Hand-over after the visit to a builder of driverless yard carriers.

They make the body, battery and steering computer themselves and want to buy the part underneath: a bare six-wheel chassis with a motor in every wheel hub, wired and tested. They would take 40 a year.

What they need:
- Payload 300 kg, battery included, in a flat body about 1,100 mm wide that covers the wheels. It bolts down with six M8 screws in two rows, 500 mm apart, at 440 mm pitch, no higher than 650 mm above the ground.
- Wheels turn at up to 400 rpm on the press-on tyres they stock, 360/85-270 (360 mm outside, 85 mm wide, 270 mm seat). They fit these themselves.
- It turns on the spot, climbs 15% ramps, and starts from rest against a 15 mm door sill with any pair of wheels.
- Supply is 72 V and 19.4 kW continuous, with higher peaks for half a minute.
- Wheel brakes run from their hydraulic circuit (25 bar, M10 x 1 banjo fittings) and must overpower a drive stuck at full torque.
- A stop button cuts all drives. From full speed the chassis must then slow to a crawl within 10 m, even without brake pressure.
- Outdoors, in rain, from -20 to +45 °C, on paved yards.
- As delivered it must go on their goods lift: 1,200 x 1,500 mm, 320 kg.
- Before tyres go on, we run in every wheel on our own floor, without a stand.

They compare us with buying six drives and welding a frame themselves, so our works cost has to stay under about EUR 12,000.

We have our own machining, welding, winding, painting and assembly. Foundries, forges, sheet metal and plastics shops, board makers, extruders and the usual catalogue suppliers are all within reach.

The designer's answer:

**What turning on the spot asks of a wheel**

I start with the loads. The frame will be rigid, because six sprung arms would cost more than the frame itself and the yards are paved. The price is that on a crest two wheels carry everything. With about 275 kg of chassis and 300 kg of payload, half is 2,820 N. I rate each wheel at 2,900 N, so the total I calculate with is 5,800 N.

Steered wheels would need driven pivots and motor cables that twist. A 360 x 85 tyre also sweeps a 370 mm circle. Driving the two sides at different speeds needs neither, but the tyres scrub. With axles 370 mm apart and 0.7 friction, the four end wheels resist with 4 x 680 N x 0.37 m = 1,006 N m. Six wheels at half the 884 mm track must each push 380 N, which is 68 N m at the tyre's 180 mm radius. A 15% ramp with 2% rolling drag adds 29 N m. The worst case is the sill. If the middle pair meets it, both tyres soon carry 3,070 N each, the 50 kg of all six tyres included, at a lever of √(180² - 165²) = 72 mm, or 221 N m each. I settle on 80 N m rated and 240 N m for half a minute.

**Filling the tyre's seat with the motor**

A 5:1 gear would cut the motor's peak to 48 N m, but it brings 240 gear sets a year, with oil and seals. The tyre already demands a 270 mm seat, so there is room for direct drive. I let the tyre sit on the rotor itself: a steel drum, 270 outside and 126 long, with 32 magnets glued in its 248 bore. The stator is 240.4 across and 70 long, with a 0.8 mm gap. At that radius 80 and 240 N m need about 13 and 38 kPa of shear in the gap, modest enough for an air-cooled motor. I estimate 190 W of loss at the rated torque, which a closed drum must shed through its skin.

The drum is turned from S235 tube, which carries the flux as well as the tyre. Both covers are A356, sand cast with ribs and then turned. At 240 of each a year a pattern is affordable and a die is not, and iron covers would use up most of the spare mass. The stator's laminations are bought as a stack and pressed on a cast aluminium holder.

A 6209 in the inner cover locates the drum both ways. A 6206 in the outer cover floats on its journal. The wheel's load splits into 1.25 kN and 1.65 kN, against a rating near 19 kN for the smaller bearing.

The axle stands still and overhangs the frame. From the tyre's middle to the sleeve that holds it is 165 mm, so it bends with 479 N m. The seat is 35 mm with an 18 mm bore, which gives 122 MPa. Hard braking and the nut's pull bring it to about 230 MPa, about a third of the yield of hardened 42CrMo4, with jolts and fatigue left out. The keyways lie at the side, on the neutral axis of the wheel's load. The 10 x 8 x 28 key takes the brake's 318 N m, worked out below, as 18.2 kN, or 216 MPa on its flank. An M30 x 1.5 nut at 300 N m clamps carrier, spacer and sleeve with about 55 kN. That keeps the joint shut under the wheel's load, though with little to spare. It opens at about 500 N m and hard braking brings 560, so the nut must be tightened further. The bore takes three phase leads of 5.5 mm and one signal lead of 4.5 mm, so no cable ever turns.

The motor leaves no room for a drum brake. A 220 x 10 grey iron disc bolts to the inner cover, inboard of the tyre, with a bought floating car caliper. Its 48 mm piston at 25 bar gives 4.5 kN, and 4.5 kN x 2 faces x 0.4 x 88 mm = 318 N m, above the motor's 240. One carrier has a keyway for either lean of the caliper, so all six wheel units share every piece that I make. That is the main way I hold the cost.

**Lifting the body over the tyres**

A single flat ladder on the axles would end 238 mm above the ground, below the 360 mm tyre tops, and their body has to cover the wheels. So I use a two-level box, 550 wide, 1,020 long and 380 high, with its body rails on 500 mm centres to suit the bolts. On the road the axles pass under the box's lowest rails. Ground to body is 180 + 28 + 380 = 588 mm.

The frame is sawn 50 x 30 and 30 x 30 tube, welded. The wall is 3 mm, except in the two rails that carry the axles. There each wheel puts a 557 N m couple into a sleeve only 42 mm long, roughly 13 kN up and down on the rail's face. Those rails get 5 mm walls in S355. They are also the lowest tubes in use, so they carry the drain holes for the whole side frame.

The box also answers the running-in. Laid on its back, the chassis rests on its body rails and the bare drums hang 273 mm above the floor, free to turn. I draw and build it that way up, and "upper" and "lower" follow the drawing. The buyer presses on the tyres and turns it over. It then weighs more than 275 kg and can crush whoever tips it by hand, so a hoist has to lift and turn it. The middle wheels offer the pivot: their axles pass about 40 mm from the centre of mass, and their bearings turn freely. Each middle outer cover therefore carries a steel trunnion, which sits over the cover's boss, is held by four M5 screws and has a 32 mm neck for a sling. All six covers get the holes, so they stay alike.

The slings hang from a beam 1.1 m wide, which keeps them clear of the other wheels. They reach at least 0.8 m down from it, because the far plugs swing 0.72 m above the axles. With the axles 0.8 m up, the battery unplugged and the brakes free, two people turn the chassis by ropes on the frame's ends, against 120 N m at most. It is then a little top-heavy, so they hold the ropes until the tyres stand on the floor. At 320 kg and 50 kg of tyres each sling carries 1.8 kN. Less the wheel's own weight, that bends the axle with about 440 N m, under the 479 of the road. The trunnions come off before the body goes on.

**Six controllers and one stop**

Each motor has its own controller, limited to 45 A continuous: 6 x 45 A x 72 V = 19.4 kW. The case is a ribbed aluminium extrusion, sawn to 360 mm, with bent sheet ends on sponge gaskets. Twelve transistors are screwed to a bar that passes their heat to the ribs. Two routed plywood decks carry the electrics: two controllers and an IP66 switch box on the lower, four controllers on the upper. Nothing is sprung, so I take 5 g for whatever hangs on them.

The switch box holds a 350 A main fuse, a contactor with precharge and six 70 A branch fuses. The stop button on a far post opens the contactor through a relay. Each controller then shorts its motor's windings, which brakes the wheel without battery or hydraulics.

**Building it and getting back in**

Each side frame is welded with its three sleeves, then faced and bored flat on the mill. Bars through opposite sleeves hold both sides in line while the cross members go in. Wheel units are built on the bench. The rotor goes over the stator in a press that guides axle and drum, because the magnets pull sideways with up to about 3 kN. A finished unit slides into its sleeve and is held by nut, tab washer and set screw, so it comes off the same way. Three jacking holes free the outer cover. Decks, box and controllers follow, then the plugs, and after the running-in the two trunnions.

**Check against the brief**

- Payload: axles and bearings carry 2,900 N a wheel at rest, with the load in the middle. The fatigue of axles, axle rails and sleeve welds under jolts has to be worked out before release. The turning parts of the two loaded wheels, about 17 kg each, rest on their tyres and not on the axles, which leaves some 50 kg for the four hanging tyres and the parking brake together.
- 400 rpm: to be tested. I expect about 50 V peak between phases, under the 72 V supply. On the 360 tyre it is 27 km/h.
- Turning and ramp: met by calculation, 68 N m on the flat against 80 rated. Turning on the ramp takes 97 N m, and in a hollow, where only the four end wheels bear, up to about 150, so both only for short spells.
- Sill: 221 N m against 240 by calculation, too close until the motor's peak is measured. If that falls short, the current limit must rise.
- Supply: met, 19.4 kW, and 6 x 65 A x 72 V = 28 kW for half a minute.
- Body: met, 588 mm high against 650 and 1,044 mm over the wheels against 1,100, with six 9 mm holes at the given pitch.
- Brakes: met by calculation with dry pads, 318 against 240 N m; to be tested wet. Below 0.30 friction the calipers need a larger piston. Their ports are M10, and the order must name the 1 mm pitch.
- Stop within 10 m: to be tested; I estimate 6 to 7.5 m on the level. Down a 15% ramp that becomes 9 to 12 m, so the speed there must be limited.
- Rain and temperature: to be tested. O-rings, lip seals, gaskets and a bung that seals round each lead are there for it.
- Lift: met as drawn. Width is 1,120 mm of 1,200 over the trunnions, and length about 1.25 m of 1.5 over the frame and the far plugs. Mass is about 277 kg by adding up the pieces, well over the 240 kg I had budgeted but under 320; that leaves 43 kg, but the wheel load lets the parking brake add only about 15.
- Free running without a stand: met, 273 mm above the floor.
- Cost: not costed, which must be done against EUR 12,000 before release. The common wheel unit, direct drive, tube drum, sand castings, bought caliper and plywood decks serve it.

There is no parking brake, and a spring-applied master cylinder on the brake release output holds only until a hose or seal leaks; then a loaded carrier rolls off down the ramp. Before release the wheels must get a mechanical parking brake that springs set whenever that output goes off and that holds on 15%, and its room, mass and cost have to be worked out. The model still lacks this parking brake.

Weak spots still open: tyres stand only 10 mm apart and can trap a stone, so they need scrapers. Ground clearance under the calipers is little over 40 mm. The far calipers must be bled before they are bolted on; on the road all nipples point down, so a way to bleed them there has to be found.

design.py (build123d, millimetres) builds the pieces and their assembly, and ends with product, the parts list, where each made piece names the folder of its shop programs. Its other words: bodies: what moves as one, the first standing still; joins: how the copies of a body hold; joints: a tree, each at 0 in the pose drawn; stops: copies that meet at the end of a range; cables: drawn only; order: each copy with the way it comes from, and how far; show: about six seconds of the product at work; carries: the load of its use; yearly: how many are made in a year; spec: the ratings, loads, sizes and flows of such a product; drives: what moves each axis; tools: tool points with their payload; tolerances: datums, sizes and fits that matter, by piece. Part 1 of 3:

FILE: design.py
"""Six-wheel hub motor chassis: a welded two-level frame, six direct-drive drum motors with disc brakes, and six controllers.

It is drawn on its back, as it is wired, bled and run in on the workshop floor, with its drums free. To drive, each drum takes a press-on
tyre and the chassis is turned over: the side rails are then on top and carry the buyer's body, battery and load.
"""
import math

from build123d import *


# ---------------------------------------------------------------- frame and decks
FRAME_W, FRAME_L, FRAME_H = 550, 1020, 380
RAIL_W, TUBE = 50, 30
TUBE_R, TUBE_WALL, AXLE_RAIL_WALL = 4, 3, 5
DRAIN_D, DRAIN_Y, DRAIN_SILL = 6, 450, 0.5  # in the outer side of each axle rail, at its floor in use
DRAIN_DROP = TUBE / 2 - AXLE_RAIL_WALL - DRAIN_SILL - DRAIN_D / 2
BODY_HOLE_D, BODY_HOLE_YS = 9, (-440, 0, 440)  # for the M8 bolts of the buyer's body
RAIL_X = (FRAME_W - RAIL_W) / 2
CROSS_L, POST_L = FRAME_W - 2 * RAIL_W, FRAME_H - 2 * TUBE
END_Y, MID_Y = (FRAME_L - TUBE) / 2, 160
CROSS_YS = (-END_Y, -MID_Y, MID_Y, END_Y)
DECK_T, DECK_SCREW_X = 12, 80
UPPER_DECK_W, UPPER_DECK_L, UPPER_DECK_Y = 290, 1000, -10
TONGUE_X, TONGUE_END = -110, 632  # the upper deck runs on under the far controllers
LOWER_DECK_W, LOWER_DECK_L = 440, FRAME_L
UPPER_Z, LOWER_Z = FRAME_H + DECK_T, TUBE + DECK_T
DECK_HOLE_D, SINK_D = 5.5, 11.2  # for ISO 10642 M5
T_NUT_D, T_NUT_L = 6.3, 9  # M5 T-nut
RIVET_D, RIVET_HEAD_D, RIVET_THREAD = 7, 8, (-11, -4)  # M5 rivet nut
SLEEVE_D, SLEEVE_L, SLEEVE_FLAT, SLEEVE_FOOT, SLEEVE_PROUD = 60, 42, 28, 68, 2
AXLE_PITCH, AXLE_Z, DRUM_X = 370, FRAME_H + SLEEVE_FLAT, 370

# ---------------------------------------------------------------- wheel unit: z runs outward along the axle from the motor's inner face, y is up
DRUM_D, DRUM_L, COVER_T = 270, 126, 9  # the drum is the seat of a press-on tyre DIN 7845 360/85-270: 10 between tyres, over 40 under the calipers
COVER_D = DRUM_D - 0.6  # the tyre's band passes over the covers
MOTOR_W = DRUM_L + 2 * COVER_T
DRUM_BORE, DRUM_STEP_D = 248, 245  # the magnets stop on the step
COVER_SCREWS, COVER_PCD, COVER_TAP, COVER_SINK_D = 12, 258, 13, 9  # head of ISO 10642 M4
JACK_HOLES, JACK_D = 3, 5  # M5 screws in them push the outer cover off
PILOT_PLAY = 0.1  # of the covers in the drum, and of the disc on its cover
SPIGOT_END = 17
O_RING_CORD, O_GLAND, O_GROOVE_Z, O_GROOVE_W = 2, 1.6, 11.5, 2.65
RIBS, RIB_W, WEB_T, POCKET_R, CAST_DRAFT = 6, 7, 6, 115, 3
BOSS_D, BOSS_H, DISC_PILOT_D, DISC_PILOT_H = 136, 14, 72, 6
INNER_HUB_R, INNER_LIP_R, INNER_HUB_H, OUTER_HUB_R, OUTER_HUB_H = 60, 53, 23, 46, 36  # both hubs end a DIN 472 lip beyond their grooves
NOSE_D, NOSE_H = 54, 8  # the boss by which the outer cover is gripped
TRUNNION_D, TRUNNION_FOOT, TRUNNION_PCD, TRUNNION_TAP = 94, 15, 78, 12  # on the middle wheels, for the slings that lift and turn the chassis
SLING_D, SLING_W, TRUNNION_RIM_D, TRUNNION_RIM_T = 32, 25, 64, 6  # the rim leaves the screws within reach
TRUNNION_END = TRUNNION_FOOT + SLING_W + TRUNNION_RIM_T
RECESS_D, RECESS_Z = 46, 7

INNER_BEARING, INNER_BEARING_Z = (45, 85, 19), -6  # 6209
OUTER_BEARING, OUTER_SEAT_Z = (30, 62, 16), 12  # 6206
SEAL, SEAL_STOP_D, SEAL_STOP_T, BEARING_RELIEF_D = (45, 62, 8), 59.5, 2, 75  # DIN 3760; the lugs of the spread axle circlip pass through the stop
CLIP_T, CLIP_GROOVE_W, AXLE_GROOVE_D, HOLDER_GROOVE_D = 1.75, 1.85, 42.5, 39.5  # DIN 471
BORE_CLIP_T, BORE_GROOVE_W, BORE_GROOVE_D = 3, 3.15, 88.5  # DIN 472
OUTER_CLIP_T, OUTER_GROOVE_W, OUTER_GROOVE_D = 2, 2.15, 65  # DIN 472
BEARING_PRESS, JOURNAL_PLAY = 0.02, 0.01  # N7 seats for the turning outer rings, g6 journals for the standing inner rings
SEAL_Z = -BOSS_H - DISC_PILOT_H
COLLAR_Z = INNER_BEARING_Z + INNER_BEARING[2]
OUTER_GROOVE_Z = OUTER_SEAT_Z + OUTER_BEARING[2]
OUTER_BEARING_Z = MOTOR_W - OUTER_GROOVE_Z

SLEEVE_Z = FRAME_W / 2 + SLEEVE_PROUD - SLEEVE_L - DRUM_X
AXLE_START, AXLE_END = -153, 131
AXLE_BORE, COLLAR_D = 18, 52
THREAD_D, THREAD_PITCH, RELIEF_D, RELIEF_W = 30, 1.5, 27.6, 4  # M30 x 1.5
SEAT_D, SEAT_PLAY, SEAT_LEAD_IN, SEAT_Z = 35, 0.03, 0.8, SLEEVE_Z + 2  # H7/g6
KEY_ANGLE = -90  # keyways and slots lie at the side of the axle, where the wheel's load does not stress it
SET_SCREW_L = 12
NUT_D, NUT_H, NUT_SLOT = 48, 10, 5  # GB 812
WASHER_D, WASHER_T, TAB_SLOT_R = 42, 1, 11.5  # GB 858, and the floor of the slot for its tab
SEAT_KEY, HOLDER_KEY, KEY_SUNK, KEYWAY_DEPTH = (10, 8, 28), (12, 8, 40), 5, 3.3  # DIN 6885 B
LEAD_SLOT_Z, LEAD_SLOT_L, LEAD_SLOT_W, LEAD_BEND_R = 32, 28, 14, 18
MOTOR_CABLE_D, BUNG_L, BUNG_SQUEEZE = 16, 15, 0.6
MAIN_D, WIRE_D, CONTROL_D, SIGNAL_D = 18, 5.5, 3, 4.5  # wires of 95, 10 and 1.5 mm2; six-core signal lead
LANE = 3.3  # the four leads lie side by side in the axle's bore
LANES = {"A": (LANE, LANE), "B": (LANE, -LANE), "C": (-LANE, -LANE), "hall": (-LANE, LANE)}

SLOTS, POLES = 36, 32
MAGNET_T, GLUE_LINE, MAGNET_ARC, AIR_GAP = 3, 0.05, 11.2, 0.8  # the magnets lie edge to edge, which spaces them
STATOR_R = DRUM_BORE / 2 - MAGNET_T - AIR_GAP
STACK_L, STACK_BORE = 70, 178  # 190 W of loss at the rated torque
STACK_Z = (MOTOR_W - STACK_L) / 2
STACK_KEY, STACK_KEY_SUNK, STACK_KEYWAY = (6, 6, 40), 3.5, 2.8  # DIN 6885 A
STACK_KEY_R = STACK_BORE / 2 - STACK_KEY_SUNK
TOOTH_W, SLOT_ROOT_R, SLOT_TOP_R, SLOT_NECK_R, SLOT_MOUTH = 10, 98, 117, 118.4, 4.2
INSULATOR_T, INSULATOR_BORE, INSULATOR_R = 1.5, 188, 116.5
COIL_ROOT, COIL_TOP = (99, 3.3), (116, 4.7)  # radius and build of a coil
JUMPER_R, JOINT_Z = 103, STACK_Z - 13
PHASE_ANGLES = (80, 90, 100)
HOLDER_SEAT_D, HOLDER_SEAT_PRESS, HOLDER_HUB_D, HOLDER_HUB_L = 42, 0.04, 64, 44
HOLDER_PRESS, HOLDER_RIM_R, HOLDER_FLANGE_R, HOLDER_FLANGE_L, HOLDER_WEB_T = 0.08, 80, 93, 10, 12
SPOKES, SPOKE_W, WINDOW_R = 6, 18, (41, 73)
RING_BORE, RING_T, RING_SCREWS, RING_PCD, RING_TAP = 160, 3, 6, 171, 11
HOLDER_Z = (MOTOR_W - HOLDER_HUB_L) / 2
HALL_ANGLE, HALL_STEP, HALL_R, HALL_LEAD_PITCH = 130, 15, 119.2, 1.27
HALL_BOARD_R, HALL_BOARD_ARC, HALL_SCREW_R, HALL_SCREW_ANGLE, HALL_PAD_R = (80, 122), 42, 87.5, 14, 96
HALL_BOARD_Z, HALL_TAP = STACK_Z - HOLDER_FLANGE_L, 8
BOARD_T = 1.6
BEAD_D, BEAD_PITCH, BEAD_HOLE_D = 3, 1.9, 0.7  # thermistors
COIL_BEAD_R, COIL_BEAD_ANGLE, COIL_BEAD_Z = 111, 180 / SLOTS, STACK_Z - 4.4  # it lies between two coil ends

DISC_D, DISC_T, DISC_Z, HAT_D = 220, 10, -51, 126
HAT_BORE, HAT_T, DISC_SCREWS, DISC_PCD, DISC_TAP = 116, 7, 6, 100, 20
CARRIER_Z, CARRIER_T = -82, 10
CARRIER_HUB_D, CARRIER_STEP_D, CARRIER_FLAT, CARRIER_HUB_L, CARRIER_R, LUG_R = 56, 48, 21, 36, 36, 13
LUG_X, LUG_Y, LUG_WASHER_T, SPACER_D = 45, 45, 2, 45
SPACER_L = CARRIER_Z - SLEEVE_Z - SLEEVE_L
SHOULDER_Z = CARRIER_Z + CARRIER_HUB_L
KEY_PLACES = ((SEAT_D, SLEEVE_Z + 20.5, SEAT_KEY), (SEAT_D, CARRIER_Z + 15, SEAT_KEY), (HOLDER_SEAT_D, MOTOR_W / 2, HOLDER_KEY))  # shaft, z and size of each key
TAB_SLOT_Z = (AXLE_START - NUT_SLOT, SEAT_Z + 2)

# caliper: z from the middle of the disc
CALIPER_LEAN = 25  # one carrier for all wheels, with a keyway for either lean
CALIPER_LEANS = (-CALIPER_LEAN, -CALIPER_LEAN, CALIPER_LEAN)  # near, middle and far pair, toward +y; left and right alike
BRIDGE_W, BRIDGE_R, BRIDGE_IN, NOSE_Z, FINGER_R = 85, 128, 113, 33, 74
CYLINDER_Y, CYLINDER_D, CYLINDER_FACE, CYLINDER_BACK = 88, 62, -27, -67
PISTON_D, PISTON_L, PISTON_BACK = 48, 40, 2
PAD_GAP, LINING_T, BACKING_T, PAD_W, PAD_EAR = 0.3, 9, 5, 91, (104, 10)
PAD_BACK = DISC_T / 2 + PAD_GAP + LINING_T + BACKING_T
PIN_X, PIN_Y, PIN_D, BARREL_D = 61, 98, 10, 18
BRACKET_Z, BRACKET_END, BARREL_Z = CARRIER_Z + CARRIER_T - DISC_Z, 17, (-81, -33)
PORT_ANGLE, PORT_MOUTH, PORT_BOSS, BLEED_ANGLE, BLEED_R = 35, (27, CYLINDER_Y + 8, CYLINDER_BACK - 12), 21, 35, 42
WINDOW, PANEL_W, PANEL_X, FINGER_GAP = (20, 36), 27, 24.5, 36

# ---------------------------------------------------------------- controller: x across, y along toward the leads, z up from the deck
CASE_W, CASE_L, CASE_H = 122, 360, 60
CASE_WALL, FIN_H, FIN_T, TOP_FINS, TOP_FIN_PITCH, SIDE_FINS, SIDE_FIN_PITCH = 2.5, 3, 2.4, 8, 6.8, 8, 7
BODY_W, BODY_H = CASE_W - 2 * FIN_H, CASE_H - FIN_H
CEILING = BODY_H - CASE_WALL
RUNNERS = 4  # they lift the floor above the bend of the end plates, where the gasket is pressed
PORT_D, PORT_BOSS_D, PORT_SLIT = 2.8, 7.6, 1.4  # for ST3.5 screws
TOP_PORT, SIDE_PORT = (33, 55), (BODY_W / 2 - CASE_WALL - 2.7, 24)
SCREW_PORTS = [(s * x, z) for x, z in (TOP_PORT, SIDE_PORT) for s in (-1, 1)]
BOARD_W, BOARD_L, BOARD_Z, BOARD_SLOT, LEDGE = 110, 356, 12, 2.2, 2.5
PLATE_T, PLATE_W, PLATE_H, PLATE_CORNER, BEND_R = 1.5, 120, CASE_H, 5, 1.5
FOOT_L, FOOT_CORNER, FOOT_HOLE, FOOT_HOLE_D = 18, 10, (47, 11), 6  # the screws stand clear of the leads
SEAL_WASHER = (4.1, 7.2, 1)
GASKET_T, GASKET_SQUEEZE, GASKET_WINDOW = 1.5, 0.6, (96, 40)  # of sponge, which the thin plates press all round
PLATE_Y = CASE_L / 2 + GASKET_T - GASKET_SQUEEZE
LEAD_Z, LEAD_PITCH, GROMMET_SLOT, GROMMET_LIP = 34, 11, (84, 14), 3
LEAD_X = {name: (k - 3) * LEAD_PITCH for k, name in enumerate(("A", "B", "C", "hall", "command", "minus", "plus"))}
BAR_W, BAR_H, BAR_L, BAR_Y, BAR_TAP, FET_PITCH = 15, 35, 220, -15, 11, 36
FET_YS = [(k - 2.5) * FET_PITCH for k in range(6)]
FET_W, FET_H, FET_T, FET_HOLE, FET_LEAD_X, FET_LEAD_PITCH, FET_SCREW_Z = 15.9, 20.8, 5, 6.15, 2.7, 5.45, 35  # TO-247
FET_SHOULDERS, FET_SHOULDER_L = (2.2, 3.2, 2.2), 4.5  # the wide roots of its leads end above the board
BAR_BEAD_Y, BAR_WELL_D, BAR_WELL_L = 88, 3.2, 6  # the bar's thermistor is potted in a well
SHEET_T, SHEET_H = 0.3, 24
FET_X = BAR_W / 2 + SHEET_T
WIRE_PADS = {"A": (-44, -87), "B": (-36.5, -15), "C": (-29, 57), "minus": (22, 110), "plus": (42, 110)}
WIRE_HOLE_D, WIRE_PAD_D = 5.4, 11  # for a tinned 10 mm2 conductor, 4.6 across
SOCKETS = {name: (LEAD_X[name], 150) for name in ("hall", "command")}

# x, y, deck and turn of each wheel's controller
CONTROLLER_SPOTS = [(-135, -130, LOWER_Z, 180), (115, -130, LOWER_Z, 180), (-68, -102, UPPER_Z, 5), (76, -102, UPPER_Z, 0), (-46, 402, UPPER_Z, 0), (80, 425, UPPER_Z, 0)]

# ---------------------------------------------------------------- switch box: x and y from its middle, z up from the lower deck
BOX_Y, BOX_W, BOX_L, BOX_H, BOX_WALL, BOX_R, LID_H = 280, 300, 380, 168, 3, 8, 12
BOX_FOOT, BOX_BOSS, BOX_POST, BOX_POST_D, BOSS_TOP, INSERT_L = (162, 150), (120, 80), (140, 180), 16, 14, 11
GEAR_PLATE, GEAR_PLATE_T = (264, 350), 3
GEAR_Z = BOSS_TOP + GEAR_PLATE_T
# x, y, half the screw pitch, width and height of each unit
SWITCHGEAR = {"socket": (85, 160, 20, 108, 33), "fuse": (-50, 125, 72, 56, 62), "control": (0, 70, 22, 22, 30), "contactor": (-80, 20, 34, 56, 72), "relay": (10, 20, 36, 40, 50),
              "branches": (0, -140, 80, 60, 40), "return": (0, -80, 80, 50, 40), "command": (0, -35, 84, 30, 36)}
BRANCH_XS = [side * x for x in (9, 45, 27) for side in (-1, 1)]
# x, y and diameter of the cables that enter each cover
ENTRIES = {"fuse": [(44, 0, MAIN_D), (-44, 8, MAIN_D), (0, -17, CONTROL_D)], "control": [(-7, 0, CONTROL_D), (7, 0, CONTROL_D)],
           "contactor": [(-14, 4, MAIN_D), (14, 4, MAIN_D), (0, -19, SIGNAL_D)],
           "relay": [(15, 10, CONTROL_D), (0, -10, CONTROL_D), (-15, -10, SIGNAL_D), (15, -10, SIGNAL_D), (-15, 10, SIGNAL_D)],
           "branches": [(x, -15, WIRE_D) for x in BRANCH_XS] + [(-58, 13, MAIN_D)],
           "return": [(x, -14, WIRE_D) for x in BRANCH_XS] + [(0, 12, CONTROL_D), (58, 9, MAIN_D)],
           "command": [(x, 0, SIGNAL_D) for x in (*BRANCH_XS, 63)]}
GLAND_ROWS = {"branches": 83, "return": 103, "command": 123}  # height of each unit's six glands in the near wall
GLAND_AF, GLAND_L, SIDE_GLAND = 15, 14, (50, 125)  # y and z of the gland in each side wall
FLANGE_T, COLLAR_H, POLE_PITCH = 3, 4, 35
STOP_Z, STOP_BOX, STOP_SCREW = 290, (68, 68, 50), 26
STOP_STEM_D, STOP_LIP, STOP_COLLAR_H, STOP_STROKE = 20, 2, 8, 5

BOTTOM = (Align.CENTER, Align.CENTER, Align.MIN)
TAP_DRILL = {3: 2.5, 4: 3.3, 5: 4.2, 8: 6.8}


def polar(r, angle):
    return r * math.cos(math.radians(angle)), r * math.sin(math.radians(angle))


def circle_of(pcd, count, start=0):
    return [polar(pcd / 2, start + 360 * k / count) for k in range(count)]


def corners_of(x, y):
    return [(s * x, t * y) for t in (-1, 1) for s in (-1, 1)]


COVER_HOLES, DISC_HOLES, JACK_SPOTS = circle_of(COVER_PCD, COVER_SCREWS, 15), circle_of(DISC_PCD, DISC_SCREWS), circle_of(COVER_PCD, JACK_HOLES)
RING_HOLES = circle_of(RING_PCD, RING_SCREWS, 30)
TRUNNION_HOLES = circle_of(TRUNNION_PCD, 4, 45)
HALL_SCREWS = [polar(HALL_SCREW_R, HALL_ANGLE + s * HALL_SCREW_ANGLE) for s in (-1, 1)]
WHEEL_SPOTS = [(side, row * AXLE_PITCH) for row in (-1, 0, 1) for side in (-1, 1)]
WHEELS = [Plane((side * DRUM_X, y, AXLE_Z), x_dir=(0, side, 0), z_dir=(side, 0, 0)).location for side, y in WHEEL_SPOTS]
AXLES = [wheel * Rot(0, 0, KEY_ANGLE) for wheel in WHEELS]
CARRIERS = [wheel * Rot(0, 0, -side * CALIPER_LEANS[k // 2]) for k, (wheel, (side, _)) in enumerate(zip(WHEELS, WHEEL_SPOTS))]
CALIPERS = [carrier * Pos(0, 0, DISC_Z) for carrier in CARRIERS]
CONTROLLERS = [Location((x, y, z), (0, 0, turn)) for x, y, z, turn in CONTROLLER_SPOTS]
CASE_ENDS = [Pos(0, PLATE_Y, 0), Rot(0, 0, 180) * Pos(0, PLATE_Y, 0)]
FEET = [(place * end * Pos(s * FOOT_HOLE[0], FOOT_HOLE[1], 0)).position for place in CONTROLLERS for end in CASE_ENDS for s in (-1, 1)]
BOX_PLACE = Pos(0, BOX_Y, LOWER_Z)
BOX_FEET = [(BOX_PLACE * Pos(x, y)).position for x, y in corners_of(*BOX_FOOT)]
GEAR_HOLES = [(x + s * half, y) for x, y, half, *_ in SWITCHGEAR.values() for s in (-1, 1)]
UPPER_NUTS = [(foot.X, foot.Y) for foot in FEET if foot.Z > FRAME_H]
LOWER_NUTS = [(foot.X, foot.Y) for foot in FEET + BOX_FEET if foot.Z < FRAME_H]
UPPER_SCREWS = [(s * DECK_SCREW_X, y) for y in CROSS_YS[1:] for s in (-1, 1)]
LOWER_SCREWS = [(s * DECK_SCREW_X, y) for y in CROSS_YS for s in (-1, 1)]


def half_section(*corners):
    """Section of a turned piece through corners (r, z), or (r, z, chamfer)."""
    points = []
    for before, corner, after in zip(corners[-1:] + corners[:-1], corners, corners[1:] + corners[:1]):
        here = Vector(corner[:2])
        points += [here + (Vector(other[:2]) - here).normalized() * corner[2] for other in (before, after)] if len(corner) > 2 else [here]
    with BuildSketch(Plane.XZ) as section:
        Polygon(*[(p.X, p.Y) for p in points], align=None)
    return section.sketch


def ring_section(bore, outside, start, end, edge=0):
    """Section of a plain ring, with all four edges chamfered if edge is given."""
    broken = (edge,) if edge else ()
    return half_section(*[(d / 2, z, *broken) for d, z in ((bore, start), (outside, start), (outside, end), (bore, end))])


def drill_depth(d, thread):
    """Full-diameter depth drilled for a blind thread."""
    return thread + math.ceil(2 * (d - TAP_DRILL[d])) + 1


def tapped_hole(d, thread):
    """A blind tapped hole along -z, with its drill point."""
    core, depth = TAP_DRILL[d] / 2, drill_depth(d, thread)
    with BuildPart() as hole:
        revolve(half_section((0, 0), (d / 2, 0), (d / 2, -thread), (core, -thread), (core, -depth), (0, -depth - 0.6 * core)), Axis.Z)
    return hole.part


def hub_keyway(bore, key, depth=KEYWAY_DEPTH, angles=(0,)):
    """A keyway at each angle from +y."""
    with BuildSketch() as way:
        for angle in angles:
            Rectangle(key[0], bore / 2 + depth, angle, align=(Align.CENTER, Align.MIN))
    return way.sketch


def between_spokes(inner, outer, count, spoke_w, corner):
    """The opening between two spokes, about +x."""
    apex = spoke_w / 2 / math.sin(math.pi / count)
    with BuildSketch() as opening:
        Circle(outer)
        Circle(inner, mode=Mode.SUBTRACT)
        with Locations((apex, 0)):
            Polygon((0, 0), polar(2 * outer, -180 / count), polar(2 * outer, 180 / count), align=None, mode=Mode.INTERSECT)
        fillet(opening.vertices(), corner)
    return opening.sketch


# ================================================================ frame
def tube_section(w, h, wall=TUBE_WALL):
    with BuildSketch(Plane.YZ) as section:
        RectangleRounded(w, h, TUBE_R)
        if wall < TUBE_R:
            RectangleRounded(w - 2 * wall, h - 2 * wall, TUBE_R - wall, mode=Mode.SUBTRACT)
        else:
            Rectangle(w - 2 * wall, h - 2 * wall, mode=Mode.SUBTRACT)
    return section.sketch


def mitre_outline(length):
    """Side view of a tube with both ends mitred; its long side is +y."""
    with BuildSketch() as outline:
        Polygon((-length / 2 - 1, TUBE / 2 + 1), (TUBE + 1 - length / 2, -TUBE / 2 - 1), (length / 2 - TUBE - 1, -TUBE / 2 - 1), (length / 2 + 1, TUBE / 2 + 1), align=None)
    return outline.sketch


def make_side_rail():
    """The rail that the buyer's body is bolted to."""
    with BuildPart() as rail:
        extrude(tube_section(TUBE, RAIL_W), FRAME_L / 2, both=True)
        extrude(mitre_outline(FRAME_L), RAIL_W, both=True, mode=Mode.INTERSECT)
        with Locations(*[Location((y, 0, 0), (90, 0, 0)) for y in BODY_HOLE_YS]):
            Hole(BODY_HOLE_D / 2)
    return rail.part


def make_axle_rail():
    """An upper rail. Its thick wall bears the overhung wheels under the sleeves. In use it is the lowest tube, and drains and vents the whole side frame."""
    with BuildPart() as rail:
        extrude(tube_section(TUBE, RAIL_W, AXLE_RAIL_WALL), FRAME_L / 2, both=True)
        extrude(mitre_outline(FRAME_L), RAIL_W, both=True, mode=Mode.INTERSECT)
        with Locations(*[Location((s * MID_Y, -TUBE / 2, 0), (90, 0, 0)) for s in (-1, 1)]):  # from the middle posts
            Hole(DRAIN_D / 2, AXLE_RAIL_WALL + 1)
        with Locations(*[(s * DRAIN_Y, DRAIN_DROP, RAIL_W / 2) for s in (-1, 1)]):
            Hole(DRAIN_D / 2, AXLE_RAIL_WALL + 1)
    return rail.part


def make_corner_post():
    with BuildPart() as post:
        extrude(tube_section(TUBE, RAIL_W), FRAME_H / 2, both=True)
        extrude(mitre_outline(FRAME_H), RAIL_W, both=True, mode=Mode.INTERSECT)
    return post.part


def make_button_post():
    """The corner post that carries the stop button"""
    with BuildPart() as post:
        add(make_corner_post())
        with Locations(*[Location((STOP_Z - FRAME_H / 2 + s * STOP_SCREW, TUBE / 2, 0), (-90, 0, 0)) for s in (-1, 1)]):
            CounterSinkHole(RIVET_D / 2, RIVET_HEAD_D / 2, TUBE_WALL + 1, counter_sink_angle=90)
    return post.part


def make_middle_post():
    with BuildPart() as post:
        extrude(tube_section(TUBE, RAIL_W), POST_L / 2, both=True)
    return post.part


def make_end_member():
    """The cross member without holes; the upper deck's near end is bonded to it."""
    with BuildPart() as member:
        extrude(tube_section(TUBE, TUBE), CROSS_L / 2, both=True)
    return member.part


def make_cross_member():
    with BuildPart() as member:
        add(make_end_member())
        with Locations(*[(s * DECK_SCREW_X, 0, TUBE / 2) for s in (-1, 1)]):
            CounterSinkHole(RIVET_D / 2, RIVET_HEAD_D / 2, TUBE_WALL + 1, counter_sink_angle=90)
    return member.part


def sleeve_outline():
    """A round head on a foot that is wide enough to be welded all round."""
    r, toe = SLEEVE_D / 2, SLEEVE_FOOT / 2
    x, y = polar(r, math.degrees(math.acos(r / math.hypot(toe, SLEEVE_FLAT)) - math.atan2(SLEEVE_FLAT, toe)))
    with BuildSketch() as outline:
        with BuildLine():
            Polyline((-x, y), (-toe, -SLEEVE_FLAT), (toe, -SLEEVE_FLAT), (x, y))
            ThreePointArc((x, y), (0, r), (-x, y))
        make_face()
    return outline.sketch


def make_axle_sleeve():
    with BuildPart() as sleeve:
        extrude(sleeve_outline(), SLEEVE_L)
        Hole(SEAT_D / 2)
        chamfer(sleeve.edges().filter_by(GeomType.CIRCLE).sort_by(SortBy.RADIUS)[:2], SEAT_LEAD_IN)
        extrude(hub_keyway(SEAT_D, SEAT_KEY, angles=[KEY_ANGLE]), SLEEVE_L, mode=Mode.SUBTRACT)
        with Locations(Location((0, SLEEVE_D / 2, SLEEVE_L / 2), (-90, 0, 0))):
            Hole(8 / 2, SLEEVE_D / 4)  # M8 for the set screw
    return sleeve.part


def deck(outline, screws, nuts):
    with BuildPart() as panel:
        extrude(outline, DECK_T)
        with Locations(*[(x, y, DECK_T) for x, y in screws]):
            CounterSinkHole(DECK_HOLE_D / 2, SINK_D / 2, counter_sink_angle=90)
        with Locations(*nuts):
            Hole(T_NUT_D / 2)
    return panel.part


def make_upper_deck():
    half, start, end = UPPER_DECK_W / 2, UPPER_DECK_Y - UPPER_DECK_L / 2, UPPER_DECK_Y + UPPER_DECK_L / 2
    with BuildSketch() as outline:
        Polygon((-half, start), (half, start), (half, TONGUE_END), (TONGUE_X, TONGUE_END), (TONGUE_X, end), (-half, end), align=None)
        fillet(outline.vertices().filter_by_position(Axis.Y, end, TONGUE_END), 6)
        fillet(outline.vertices().group_by(Axis.Y)[0], 2)
    return deck(outline.sketch, UPPER_SCREWS, UPPER_NUTS)


def make_lower_deck():
    with BuildSketch() as outline:
        RectangleRounded(LOWER_DECK_W, LOWER_DECK_L, 2)
    return deck(outline.sketch, LOWER_SCREWS, LOWER_NUTS)


# ================================================================ motor, the part that stands
def make_axle():
    seat, stator = (SEAT_D - SEAT_PLAY) / 2, (HOLDER_SEAT_D + HOLDER_SEAT_PRESS) / 2
    journal, end = (INNER_BEARING[0] - JOURNAL_PLAY) / 2, (OUTER_BEARING[0] - JOURNAL_PLAY) / 2
    with BuildPart() as axle:
        revolve(half_section(
            (AXLE_BORE / 2, AXLE_START, 1), (THREAD_D / 2, AXLE_START, 1.2), (THREAD_D / 2, SEAT_Z), (seat, SEAT_Z, 1), (seat, SHOULDER_Z),
            (journal, SHOULDER_Z, 0.5), (journal, COLLAR_Z), (COLLAR_D / 2, COLLAR_Z, 0.5), (COLLAR_D / 2, HOLDER_Z, 0.5), (stator, HOLDER_Z),
            (stator, OUTER_BEARING_Z - 1, 1), (end, OUTER_BEARING_Z - 1), (end, AXLE_END, 1), (AXLE_BORE / 2, AXLE_END, 1)), Axis.Z)
        for root, start, width in ((RELIEF_D, SEAT_Z - RELIEF_W, RELIEF_W), (AXLE_GROOVE_D, INNER_BEARING_Z - CLIP_GROOVE_W, CLIP_GROOVE_W), (HOLDER_GROOVE_D, HOLDER_Z + HOLDER_HUB_L, CLIP_GROOVE_W)):
            revolve(ring_section(root, COLLAR_D, start, start + width), Axis.Z, mode=Mode.SUBTRACT)
        for shaft, z, (width, _, length) in KEY_PLACES:
            with BuildSketch(Plane.ZX.offset(shaft / 2 - KEY_SUNK)):
                with Locations((z, 0)):
                    SlotCenterToCenter(length, width)
            extrude(amount=COLLAR_D / 2, mode=Mode.SUBTRACT)
        with BuildSketch(Plane.ZX.offset(TAB_SLOT_R)):
            with Locations((sum(TAB_SLOT_Z) / 2, 0)):
                SlotOverall(TAB_SLOT_Z[1] - TAB_SLOT_Z[0], NUT_SLOT)
        extrude(amount=COLLAR_D / 2, mode=Mode.SUBTRACT)
        with BuildSketch(Plane.ZX):
            with Locations((LEAD_SLOT_Z, 0)):
                SlotOverall(LEAD_SLOT_L, LEAD_SLOT_W)
        extrude(amount=COLLAR_D, mode=Mode.SUBTRACT)
    return axle.part


def holder_dish():
    """The cast hollow between hub and rim on the +z side of the web."""
    depth = STACK_L / 2 + HOLDER_FLANGE_L
    lean = depth * math.tan(math.radians(CAST_DRAFT))
    with BuildPart() as dish:
        with BuildSketch(Plane.XZ) as section:
            with Locations((0, HOLDER_WEB_T / 2)):
                Polygon((HOLDER_HUB_D / 2 + 1, 0), (HOLDER_RIM_R, 0), (HOLDER_RIM_R + lean, depth), (HOLDER_HUB_D / 2 + 1 - lean, depth), align=None)
            fillet(section.vertices().group_by(Axis.Y)[0], 4)
        revolve(axis=Axis.Z)
    return dish.part


def holder_hollows():
    """Both dishes and the windows between the spokes, as cast."""
    with BuildPart() as hollows:
        add(holder_dish())
        mirror(about=Plane.XY)
        with BuildSketch(Plane.XY.offset(-HOLDER_WEB_T / 2 - 1)):
            with PolarLocations(0, SPOKES):
                add(between_spokes(*WINDOW_R, SPOKES, SPOKE_W, 7))
        extrude(amount=HOLDER_WEB_T + 2, taper=CAST_DRAFT)
    return hollows.part


def make_stator_holder():
    """Origin in the middle of the stack."""
    hub, rim, back, step = HOLDER_HUB_L / 2, (STACK_BORE + HOLDER_PRESS) / 2, -STACK_L / 2 - HOLDER_FLANGE_L, (HOLDER_HUB_D / 2 + HOLDER_RIM_R) / 2
    with BuildPart() as holder:
        revolve(half_section(
            (HOLDER_SEAT_D / 2, -hub, 0.8), (step, -hub), (step, back), (HOLDER_FLANGE_R, back, 0.5), (HOLDER_FLANGE_R, -STACK_L / 2), (rim, -STACK_L / 2),
            (rim, STACK_L / 2, 1), (step, STACK_L / 2), (step, hub), (HOLDER_SEAT_D / 2, hub, 0.8)), Axis.Z)
        add(holder_hollows(), mode=Mode.SUBTRACT)
        extrude(hub_keyway(HOLDER_SEAT_D, HOLDER_KEY), hub, both=True, mode=Mode.SUBTRACT)
        with BuildSketch(Plane.ZY.offset(STACK_KEY_R)):
            SlotOverall(STACK_KEY[2], STACK_KEY[0])
        extrude(amount=STACK_KEY[1], mode=Mode.SUBTRACT)
        with Locations(*[Location((x, y, back), (180, 0, 0)) for x, y in HALL_SCREWS]):
            add(tapped_hole(3, HALL_TAP), mode=Mode.SUBTRACT)
        with Locations(*[(x, y, STACK_L / 2) for x, y in RING_HOLES]):
            add(tapped_hole(3, RING_TAP), mode=Mode.SUBTRACT)
    return holder.part


def make_stack_ring():
    """Holds the laminations against the holder's flange."""
    with BuildPart() as ring:
        with BuildSketch():
            Circle(HOLDER_FLANGE_R)
            Circle(RING_BORE / 2, mode=Mode.SUBTRACT)
            with Locations(*RING_HOLES):
                Circle(3.5 / 2, mode=Mode.SUBTRACT)
        extrude(amount=RING_T)
    return ring.part


def toothed_ring(bore, radius):
    """Outline of the stator's 36 teeth, the first along +x."""
    half = math.pi / SLOTS
    flank = lambda r: r * math.tan(half) - TOOTH_W / 2 / math.cos(half)
    side = [(SLOT_ROOT_R, flank(SLOT_ROOT_R)), (SLOT_TOP_R, flank(SLOT_TOP_R)), (SLOT_NECK_R, SLOT_MOUTH / 2), (STATOR_R + 1, SLOT_MOUTH / 2)]
    with BuildSketch() as ring:
        Circle(radius)
        Circle(bore / 2, mode=Mode.SUBTRACT)
        with PolarLocations(0, SLOTS, start_angle=180 / SLOTS):
            Polygon(*[(r, -w) for r, w in side], *side[::-1], align=None, mode=Mode.SUBTRACT)
    return ring.sketch


def make_stator_stack():
    with BuildPart() as stack:
        with BuildSketch():
            add(toothed_ring(STACK_BORE, STATOR_R))
            add(hub_keyway(STACK_BORE, STACK_KEY, STACK_KEYWAY), rotation=90, mode=Mode.SUBTRACT)
            with PolarLocations(SLOT_NECK_R, 1, start_angle=HALL_ANGLE):
                Rectangle(SLOT_MOUTH, SLOT_MOUTH, align=(Align.MIN, Align.CENTER), mode=Mode.SUBTRACT)  # notch for the middle Hall sensor
        extrude(amount=STACK_L)
    return stack.part


def make_end_insulator():
    with BuildPart() as insulator:
        extrude(toothed_ring(INSULATOR_BORE, INSULATOR_R), INSULATOR_T)
    return insulator.part


def make_winding():
    """One coil on each tooth, the laced ring of jumpers, and three sleeved phase joints. Origin in the middle of the stack."""
    span = STACK_L + 2 * INSULATOR_T
    with BuildPart() as coil:
        for radius, build in (COIL_ROOT, COIL_TOP):
            with BuildSketch(Plane.YZ.offset(radius)):
                RectangleRounded(TOOTH_W + 2 * build, span + 2 * build + 3, build + 3)
        loft(ruled=True)
        Box(2 * STATOR_R, TOOTH_W, span, mode=Mode.SUBTRACT)
    with BuildPart() as winding:
        with PolarLocations(0, SLOTS):
            add(coil.part)
        revolve(ring_section(2 * JUMPER_R - 5, 2 * JUMPER_R + 5, -span / 2 - 7.5, -span / 2 - 3), Axis.Z)
        with Locations(*[(*polar(JUMPER_R, angle), JOINT_Z - MOTOR_W / 2 - 4) for angle in PHASE_ANGLES]):
            Cylinder(4.5, 13, align=BOTTOM)
    return winding.part


def make_hall_board():
    """Origin on the motor's axis; the board lies about +y."""
    with BuildPart() as board:
        with BuildSketch():
            Circle(HALL_BOARD_R[1])
            Circle(HALL_BOARD_R[0], mode=Mode.SUBTRACT)
            Polygon((0, 0), polar(DRUM_D, 90 - HALL_BOARD_ARC / 2), polar(DRUM_D, 90 + HALL_BOARD_ARC / 2), align=None, mode=Mode.INTERSECT)
            with Locations(*[polar(HALL_SCREW_R, 90 + s * HALL_SCREW_ANGLE) for s in (-1, 1)]):
                Circle(3.2 / 2, mode=Mode.SUBTRACT)
            with PolarLocations(HALL_R, 3, 90 - HALL_STEP, 3 * HALL_STEP), GridLocations(0, HALL_LEAD_PITCH, 1, 3):
                Circle(0.75 / 2, mode=Mode.SUBTRACT)
            with PolarLocations(COIL_BEAD_R, 1, 90 + COIL_BEAD_ANGLE), GridLocations(BEAD_PITCH, 0, 2, 1):
                Circle(BEAD_HOLE_D / 2, mode=Mode.SUBTRACT)
        extrude(amount=BOARD_T)
    return board.part


def make_hall_sensor():
    with BuildPart() as sensor:
        Box(1.5, 4.1, 3, align=BOTTOM)
        with BuildSketch(), GridLocations(0, HALL_LEAD_PITCH, 1, 3):
            Rectangle(0.4, 0.4)
        extrude(amount=-HOLDER_FLANGE_L - BOARD_T - 1)
    return sensor.part


def make_thermistor(reach):
    """A bead at the origin, on two leads toward -z."""
    with BuildPart() as thermistor:
        Sphere(BEAD_D / 2)
        with BuildSketch(), GridLocations(BEAD_PITCH, 0, 2, 1):
            Rectangle(0.4, 0.4)
        extrude(amount=-reach)
    return thermistor.part


def make_cable_bung():
    """It seals round each lead by itself, so that water in the cable's sleeve stays outside."""
    with BuildPart() as bung:
        add(make_rod(AXLE_BORE + 2 * BUNG_SQUEEZE, BUNG_L), rotation=(180, 0, 0))
        for name, spot in LANES.items():
            with Locations(spot):
                Hole((SIGNAL_D if name == "hall" else WIRE_D) / 2)
    return bung.part


# ================================================================ motor, the part that turns
def make_drum():
    with BuildPart() as drum:
        revolve(half_section((DRUM_STEP_D / 2, 0, 1), (DRUM_D / 2, 0, 0.5), (DRUM_D / 2, DRUM_L, 0.5), (DRUM_BORE / 2, DRUM_L, 1),
                             (DRUM_BORE / 2, STACK_Z - COVER_T), (DRUM_STEP_D / 2, STACK_Z - COVER_T)), Axis.Z)
        with Locations(*[Location((x, y, z), (turn, 0, 0)) for x, y in COVER_HOLES for z, turn in ((0, 180), (DRUM_L, 0))]):
            add(tapped_hole(4, COVER_TAP), mode=Mode.SUBTRACT)
    return drum.part


def make_magnet():
    with BuildPart() as magnet:
        revolve(ring_section(DRUM_BORE - 2 * MAGNET_T, DRUM_BORE - 2 * GLUE_LINE, 0, STACK_L, 0.4), Axis.Z, MAGNET_ARC)
    return magnet.part


def cover_pockets(hub_r):
    """The cast pockets between a cover's ribs."""
    with BuildPart() as pocket:
        with BuildSketch(Plane.XY.offset(WEB_T)):
            add(between_spokes(hub_r + 1, POCKET_R, RIBS, RIB_W + 1, 8))
        extrude(amount=SPIGOT_END, taper=-CAST_DRAFT)
        fillet(pocket.edges().group_by(Axis.Z)[0], 3)
    with BuildPart() as pockets:
        with PolarLocations(0, RIBS):
            add(pocket.part)
    return pockets.part


def cover_rim(bore):
    """Flange, spigot and O-ring groove of the cover for that bore of the drum; z = 0 is the outer face."""
    spigot, root = (bore - PILOT_PLAY) / 2, bore / 2 - O_GLAND
    return ((COVER_D / 2, 0, 0.5), (COVER_D / 2, COVER_T, 0.5), (spigot, COVER_T), (spigot, O_GROOVE_Z), (root, O_GROOVE_Z),
            (root, O_GROOVE_Z + O_GROOVE_W), (spigot, O_GROOVE_Z + O_GROOVE_W), (spigot, SPIGOT_END, 0.8))


def make_inner_cover():
    seat, seal_floor, pilot = (INNER_BEARING[1] - BEARING_PRESS) / 2, SEAL_Z + SEAL[2], (DISC_PILOT_D - PILOT_PLAY) / 2
    with BuildPart() as cover:
        revolve(half_section(
            (SEAL[1] / 2, SEAL_Z, 0.8), (pilot, SEAL_Z, 0.8), (pilot, -BOSS_H), (BOSS_D / 2, -BOSS_H, 2), (BOSS_D / 2, 0, 2), *cover_rim(DRUM_STEP_D),
            (INNER_LIP_R, SPIGOT_END), (INNER_LIP_R, INNER_HUB_H, 1), (seat, INNER_HUB_H, 0.8), (seat, INNER_BEARING_Z), (BEARING_RELIEF_D / 2, INNER_BEARING_Z),
            (BEARING_RELIEF_D / 2, seal_floor + SEAL_STOP_T), (SEAL_STOP_D / 2, seal_floor + SEAL_STOP_T), (SEAL_STOP_D / 2, seal_floor), (SEAL[1] / 2, seal_floor)), Axis.Z)
        revolve(ring_section(BEARING_RELIEF_D, BORE_GROOVE_D, COLLAR_Z, COLLAR_Z + BORE_GROOVE_W), Axis.Z, mode=Mode.SUBTRACT)
        add(cover_pockets(INNER_HUB_R), mode=Mode.SUBTRACT)
        with Locations(*[Location((x, y, 0), (180, 0, 0)) for x, y in COVER_HOLES]):
            CounterSinkHole(4.5 / 2, COVER_SINK_D / 2, counter_sink_angle=90)
        with Locations(*[Location((x, y, -BOSS_H), (180, 0, 0)) for x, y in DISC_HOLES]):
            add(tapped_hole(8, DISC_TAP), mode=Mode.SUBTRACT)
    return cover.part


def cover_recess():
    """The cast recess under the outer bearing."""
    with BuildPart() as recess:
        with BuildSketch(Plane.XY.offset(RECESS_Z)):
            Circle(RECESS_D / 2)
        extrude(amount=OUTER_HUB_H, taper=-CAST_DRAFT)
        fillet(recess.edges().sort_by(Axis.Z)[0], 3)
    return recess.part


def make_outer_cover():
    seat, hub = (OUTER_BEARING[1] - BEARING_PRESS) / 2, OUTER_HUB_R - 3
    with BuildPart() as cover:
        revolve(half_section(
            (0, -NOSE_H), (NOSE_D / 2, -NOSE_H, 1.5), (NOSE_D / 2, 0), *cover_rim(DRUM_BORE),
            (hub, SPIGOT_END), (hub, OUTER_HUB_H, 1), (seat, OUTER_HUB_H, 0.8), (seat, OUTER_SEAT_Z), (0, OUTER_SEAT_Z)), Axis.Z)
        revolve(ring_section(RECESS_D, OUTER_GROOVE_D, OUTER_GROOVE_Z, OUTER_GROOVE_Z + OUTER_GROOVE_W), Axis.Z, mode=Mode.SUBTRACT)
        add(cover_recess(), mode=Mode.SUBTRACT)
        add(cover_pockets(OUTER_HUB_R), mode=Mode.SUBTRACT)
        with Locations(*[Location((x, y, 0), (180, 0, 0)) for x, y in COVER_HOLES]):
            CounterSinkHole(4.5 / 2, COVER_SINK_D / 2, counter_sink_angle=90)
        with Locations(*JACK_SPOTS):
            Hole(JACK_D / 2)
        with Locations(*[Location((x, y, 0), (180, 0, 0)) for x, y in TRUNNION_HOLES]):
            add(tapped_hole(5, TRUNNION_TAP), mode=Mode.SUBTRACT)
    return cover.part


def make_trunnion():
    """It sits over the boss of an outer cover; z = 0 is the cover's face, and z points outward."""
    seat, neck_end = NOSE_D / 2 + 0.1, TRUNNION_FOOT + SLING_W
    with BuildPart() as trunnion:
        revolve(half_section(
            (0, NOSE_H + 0.5), (seat, NOSE_H + 0.5), (seat, 0, 0.5), (TRUNNION_D / 2, 0, 0.5), (TRUNNION_D / 2, TRUNNION_FOOT, 1), (SLING_D / 2, TRUNNION_FOOT),
            (SLING_D / 2, neck_end), (TRUNNION_RIM_D / 2, neck_end, 1.5), (TRUNNION_RIM_D / 2, TRUNNION_END, 1.5), (0, TRUNNION_END)), Axis.Z)
        with Locations(*[(x, y, TRUNNION_FOOT) for x, y in TRUNNION_HOLES]):
            CounterSinkHole(DECK_HOLE_D / 2, SINK_D / 2, counter_sink_angle=90)
    return trunnion.part


# ================================================================ brake
def make_brake_disc():
    """Origin in the middle of the friction ring."""
    top = -BOSS_H - DISC_Z
    with BuildPart() as disc:
        revolve(half_section(
            (HAT_BORE / 2, -DISC_T / 2, 1), (DISC_D / 2, -DISC_T / 2, 0.5), (DISC_D / 2, DISC_T / 2, 0.5), (HAT_D / 2, DISC_T / 2, 1.5), (HAT_D / 2, top, 1.5),
            (DISC_PILOT_D / 2, top, 0.8), (DISC_PILOT_D / 2, top - HAT_T, 0.5), (HAT_BORE / 2, top - HAT_T)), Axis.Z)
        with Locations(*[(x, y, top) for x, y in DISC_HOLES]):
            Hole(9 / 2, HAT_T + 1)
    return disc.part


def make_carrier_hub():
    with BuildPart() as hub:
        revolve(half_section(
            (SEAT_D / 2, 0, 0.5), (CARRIER_STEP_D / 2 - 0.2, 0, 0.5), (CARRIER_STEP_D / 2 - 0.2, CARRIER_T), (CARRIER_HUB_D / 2, CARRIER_T),
            (CARRIER_HUB_D / 2, CARRIER_HUB_L, 1), (SEAT_D / 2, CARRIER_HUB_L, 0.5)), Axis.Z)
        extrude(hub_keyway(SEAT_D, SEAT_KEY, angles=[KEY_ANGLE + s * CALIPER_LEAN for s in (-1, 1)]), CARRIER_HUB_L, mode=Mode.SUBTRACT)
        with Locations((0, CARRIER_FLAT, 0)):  # the flat clocks the plate
            Box(CARRIER_HUB_D, CARRIER_HUB_D, CARRIER_T, align=(Align.CENTER, Align.MIN, Align.MIN), mode=Mode.SUBTRACT)
    return hub.part


def make_carrier_plate():
    reach = math.hypot(LUG_X, LUG_Y)
    tangent = math.degrees(math.atan2(LUG_Y, LUG_X) - math.acos((CARRIER_R - LUG_R) / reach))
    (hub_x, hub_y), (dx, dy) = polar(CARRIER_R, tangent), polar(LUG_R, tangent)
    with BuildPart() as plate:
        with BuildSketch():
            Polygon((-hub_x, hub_y), (hub_x, hub_y), (LUG_X + dx, LUG_Y + dy), (LUG_X, LUG_Y + 5), (-LUG_X, LUG_Y + 5), (-LUG_X - dx, LUG_Y + dy), align=None)
            Circle(CARRIER_R)
            Circle(CARRIER_STEP_D / 2, mode=Mode.SUBTRACT)
            with Locations((0, CARRIER_FLAT + 0.2)):
                Rectangle(CARRIER_STEP_D, CARRIER_T, align=(Align.CENTER, Align.MIN))
            with Locations((-LUG_X, LUG_Y), (LUG_X, LUG_Y)):
                Circle(LUG_R)
                Circle(11 / 2, mode=Mode.SUBTRACT)
        extrude(amount=CARRIER_T)
    return plate.part


def make_axle_spacer():
    with BuildPart() as spacer:
        revolve(ring_section(SEAT_D + 0.2, SPACER_D, 0, SPACER_L, 0.3), Axis.Z)
    return spacer.part


def make_caliper_bracket():
    """Two horns that straddle the disc and guide the pads, on legs with a tie bar."""
    horn, slot = PAD_W / 2 + 0.3, DISC_T / 2 + 3
    with BuildPart() as bracket:
        with BuildSketch(Plane.XY.offset(BRACKET_Z)) as side:
            Polygon((horn, 72), (horn + 14, 72), (PIN_X + 11, 88), (PIN_X + 11, 104), (PIN_X + 2, 113), (horn, 117), align=None)
            fillet(side.vertices(), 3)
        extrude(amount=BRACKET_END - BRACKET_Z)
        with BuildSketch(Plane.XZ):
            Polygon((PIN_X + 12, -2), (PIN_X + 12, BRACKET_END + 1), (PIN_X + 4, BRACKET_END + 1), align=None)
        extrude(amount=-BRIDGE_R, mode=Mode.SUBTRACT)
        Cylinder(BRIDGE_IN, 2 * slot, mode=Mode.SUBTRACT)
        with BuildSketch(Plane.XY.offset(BRACKET_Z)):
            Polygon((0, 37), (LUG_X, 37), (LUG_X + 11, LUG_Y), (horn + 16, 76), (horn + 1, 76), (LUG_X - 12, 52), (0, 52), align=None)
            with Locations((LUG_X, LUG_Y)):
                Circle(LUG_R - 1)
        extrude(amount=-slot - BRACKET_Z)
        mirror(about=Plane.YZ)
        with Locations((0, CYLINDER_Y - 6, 0)):
            Box(PAD_EAR[0] + 1, PAD_EAR[1] + 0.4, 50, mode=Mode.SUBTRACT)
        with Locations(*[(s * LUG_X, LUG_Y, BRACKET_Z) for s in (-1, 1)]):
            Hole(10 / 2, 20)
        with Locations(*[(s * PIN_X, PIN_Y, BRACKET_Z) for s in (-1, 1)]):
            Hole(8 / 2, 11)
    return bracket.part


PORT_PLACE = Plane(PORT_MOUTH, z_dir=(polar(1, PORT_ANGLE)[0], 0, -polar(1, PORT_ANGLE)[1]))


def bleed_place(side):
    """Seat of the bleed screw on a right (1) or left (-1) caliper, with z out of the boss."""
    return Pos(0, CYLINDER_Y, CYLINDER_BACK + 9) * Rot(0, 0, -side * BLEED_ANGLE) * Pos(0, BLEED_R) * Rot(-90, 0, 0)


def caliper_bridge():
    """The bridge over the disc, with its window and the two fingers behind the outer pad."""
    collar = CYLINDER_FACE - 9
    with BuildPart() as bridge:
        with BuildSketch(Plane.YZ) as section:
            Polygon((FINGER_R, PAD_BACK), (BRIDGE_IN, PAD_BACK), (BRIDGE_IN, CYLINDER_FACE), (CYLINDER_Y, CYLINDER_FACE), (CYLINDER_Y, collar), (BRIDGE_R - 5, collar),
                    (BRIDGE_R, CYLINDER_FACE - 3), (BRIDGE_R, NOSE_Z), (FINGER_R + 14, NOSE_Z), (FINGER_R, NOSE_Z - 6), align=None)
            fillet(section.vertices().group_by(Axis.X)[-1].sort_by(Axis.Y)[-1], 16)
        revolve(axis=Axis.Z)
        with BuildSketch(Plane.XZ) as plan:
            with Locations((0, collar - 1)):
                Rectangle(BRIDGE_W, NOSE_Z - collar + 2, align=(Align.CENTER, Align.MIN))
            fillet(plan.vertices().group_by(Axis.Y)[-1], 12)
        extrude(amount=-BRIDGE_R - 1, mode=Mode.INTERSECT)
        with BuildPart(mode=Mode.SUBTRACT):  # two sunk panels leave ribs at the window and along the sides
            revolve(half_section((BRIDGE_R - 2.5, CYLINDER_FACE), (BRIDGE_R + 1, CYLINDER_FACE - 2), (BRIDGE_R + 1, CYLINDER_FACE + 11), (BRIDGE_R - 2.5, CYLINDER_FACE + 8)), Axis.Z)
            with Locations((-PANEL_X, BRIDGE_R, 0), (PANEL_X, BRIDGE_R, 0)):
                Box(PANEL_W, 40, 80, mode=Mode.INTERSECT)
        with BuildSketch(Plane.XZ.offset(3 - BRIDGE_IN)):
            with Locations((0, 2)):
                RectangleRounded(*WINDOW, 4)
        extrude(amount=-20, mode=Mode.SUBTRACT)
        with BuildSketch(Plane.XY.offset(PAD_BACK)):
            with Locations((0, FINGER_R)):
                SlotOverall(60, FINGER_GAP, rotation=90)
        extrude(amount=NOSE_Z, mode=Mode.SUBTRACT)
    return bridge.part

def caliper_cylinder():
    """The cylinder about z, with a round shoulder at its back and a blend into the bridge."""
    r, collar = CYLINDER_D / 2, CYLINDER_FACE - 9
    with BuildPart() as cylinder:
        with BuildSketch(Plane.XZ) as section:
            Polygon((0, CYLINDER_BACK - 4), (r, CYLINDER_BACK), (r, collar - 4), (r + 3, collar), (r + 3, CYLINDER_FACE - 0.5), (0, CYLINDER_FACE - 0.5), align=None)
            fillet([section.vertices().sort_by_distance((r, z))[0] for z in (CYLINDER_BACK, collar - 4)], 5)
        revolve(axis=Axis.Z)
    return cylinder.part


def make_right_caliper_body():
    ear_z = CYLINDER_FACE - 14
    with BuildPart() as body:
        add(caliper_bridge())
        with Locations((0, CYLINDER_Y, 0)):
            add(caliper_cylinder())
        with BuildPart() as web:  # to the guide pin's barrel
            with BuildSketch(Plane.XY.offset(CYLINDER_BACK + 2)):
                Polygon((-PIN_X, PIN_Y - 5), (-15, CYLINDER_Y - 4), (-15, CYLINDER_Y + 24), (-PIN_X, PIN_Y + 5), align=None)
            extrude(amount=27)
            fillet(web.edges().filter_by(Axis.Z, reverse=True).sort_by(SortBy.LENGTH)[-4:], 2.5)
        with Locations((-PIN_X, PIN_Y, BARREL_Z[0])):
            add(make_rod(BARREL_D, BARREL_Z[1] - BARREL_Z[0]), rotation=(180, 0, 0))
        with BuildPart() as ear:  # for the lock bolt
            with BuildSketch(Plane.XY.offset(ear_z)):
                Polygon((15, CYLINDER_Y - 10), (PIN_X, PIN_Y - 12), (PIN_X, PIN_Y + 12), (15, CYLINDER_Y + 26), align=None)
                with Locations((PIN_X, PIN_Y)):
                    Circle(12)
            extrude(amount=10)
            chamfer(ear.edges().filter_by(Axis.Z, reverse=True), 1)
        with BuildSketch(Plane(bleed_place(1))):
            with Locations((0, -6)):
                SlotOverall(28, 16, rotation=90)
        extrude(amount=-18, taper=-10)
        with BuildSketch(PORT_PLACE):
            Circle(PORT_BOSS / 2)
        extrude(amount=-34, taper=-3)
        with Locations(PORT_PLACE):
            Hole(10 / 2, 11)  # M10 banjo
            Hole(3 / 2, 36)
        with Locations(bleed_place(1)):
            Hole(7 / 2, 10)
        with Locations((0, CYLINDER_Y, -PAD_BACK - PISTON_L - PISTON_BACK)):
            Cylinder(PISTON_D / 2, PISTON_L, align=BOTTOM, mode=Mode.SUBTRACT)
        with Locations((-PIN_X, PIN_Y, BARREL_Z[0] + 5)):
            Cylinder(PIN_D / 2, 50, align=BOTTOM, mode=Mode.SUBTRACT)
        with Locations((PIN_X, PIN_Y, ear_z + 5)):
            Hole(15 / 2, 6)
    return body.part


def make_left_caliper_body():
    with BuildPart() as body:
        add(make_right_caliper_body())
        mirror(about=Plane.YZ, mode=Mode.REPLACE)
    return body.part


def make_brake_pad():
    """Lining from z = 0, backing plate behind it."""
    with BuildPart() as pad:
        with BuildSketch():
            Circle(DISC_D / 2 - 1)
            Circle(HAT_D / 2 + 7, mode=Mode.SUBTRACT)
            with Locations((0, HAT_D / 2 + 2)):
                Rectangle(PAD_W - 13, DISC_D / 2, align=(Align.CENTER, Align.MIN), mode=Mode.INTERSECT)
        extrude(amount=LINING_T)
        with BuildSketch(Plane.XY.offset(LINING_T)):
            Circle(DISC_D / 2 + 1)
            Circle(HAT_D / 2 + 6, mode=Mode.SUBTRACT)
            Polygon((-PAD_W / 2 + 7, 64), (PAD_W / 2 - 7, 64), (PAD_W / 2, 78), (PAD_W / 2, DISC_D), (-PAD_W / 2, DISC_D), (-PAD_W / 2, 78), align=None, mode=Mode.INTERSECT)
            with Locations((0, CYLINDER_Y - 6)):
                Rectangle(*PAD_EAR)
        extrude(amount=BACKING_T)
    return pad.part


def make_brake_piston():
    r = PISTON_D / 2 - 0.03
    with BuildPart() as piston:
        revolve(half_section((r - 5, 0), (r - 5, 5 - PISTON_L), (0, 5 - PISTON_L), (0, -PISTON_L), (r, -PISTON_L, 1), (r, 0, 0.5)), Axis.Z)
    return piston.part


def make_guide_pin():
    with BuildPart() as pin:
        revolve(half_section((0, 10), (4, 10), (4, 0), (PIN_D / 2 - 0.04, 0), (PIN_D / 2 - 0.04, -48, 1), (0, -48)), Axis.Z)
    return pin.part


def make_lock_bolt():
    with BuildPart() as bolt:
        revolve(half_section((0, 10), (4, 10), (4, 0), (PIN_D / 2 - 0.04, 0), (PIN_D / 2 - 0.04, -36), (8, -36), (8, -38), (0, -38)), Axis.Z)
        with BuildSketch(Plane.XY.offset(-38)):
            RegularPolygon(13 / 2, 6, major_radius=False)
        extrude(amount=-7)
    return bolt.part


def make_pin_boot():
    with BuildPart() as boot:
        revolve(half_section((PIN_D / 2 - 0.04, 0), (10, 0), (11.5, -2), (9.5, -4.5), (11.5, -7), (11.5, -14, 1), (BARREL_D / 2 + 0.05, -14), (BARREL_D / 2 + 0.05, -8), (PIN_D / 2 - 0.04, -3)), Axis.Z)
    return boot.part


def make_lock_bush():
    with BuildPart() as bush:
        revolve(half_section((PIN_D / 2, -3), (9, -3), (11, -5), (9, -7), (10.5, -10), (7.5, -10), (7.5, -20), (9.5, -20), (8, -27), (9.5, -31), (8, -35), (PIN_D / 2, -35)), Axis.Z)
    return bush.part


def make_bleed_screw():
    with BuildPart() as screw:
        revolve(half_section((0, -10), (3.5, -10), (3.5, 8), (4.8, 8), (4.8, 16, 1.5), (0, 16)), Axis.Z)
        with BuildSketch(Plane.XY.offset(1)):
            RegularPolygon(8 / 2, 6, major_radius=False)
        extrude(amount=5)
    return screw.part
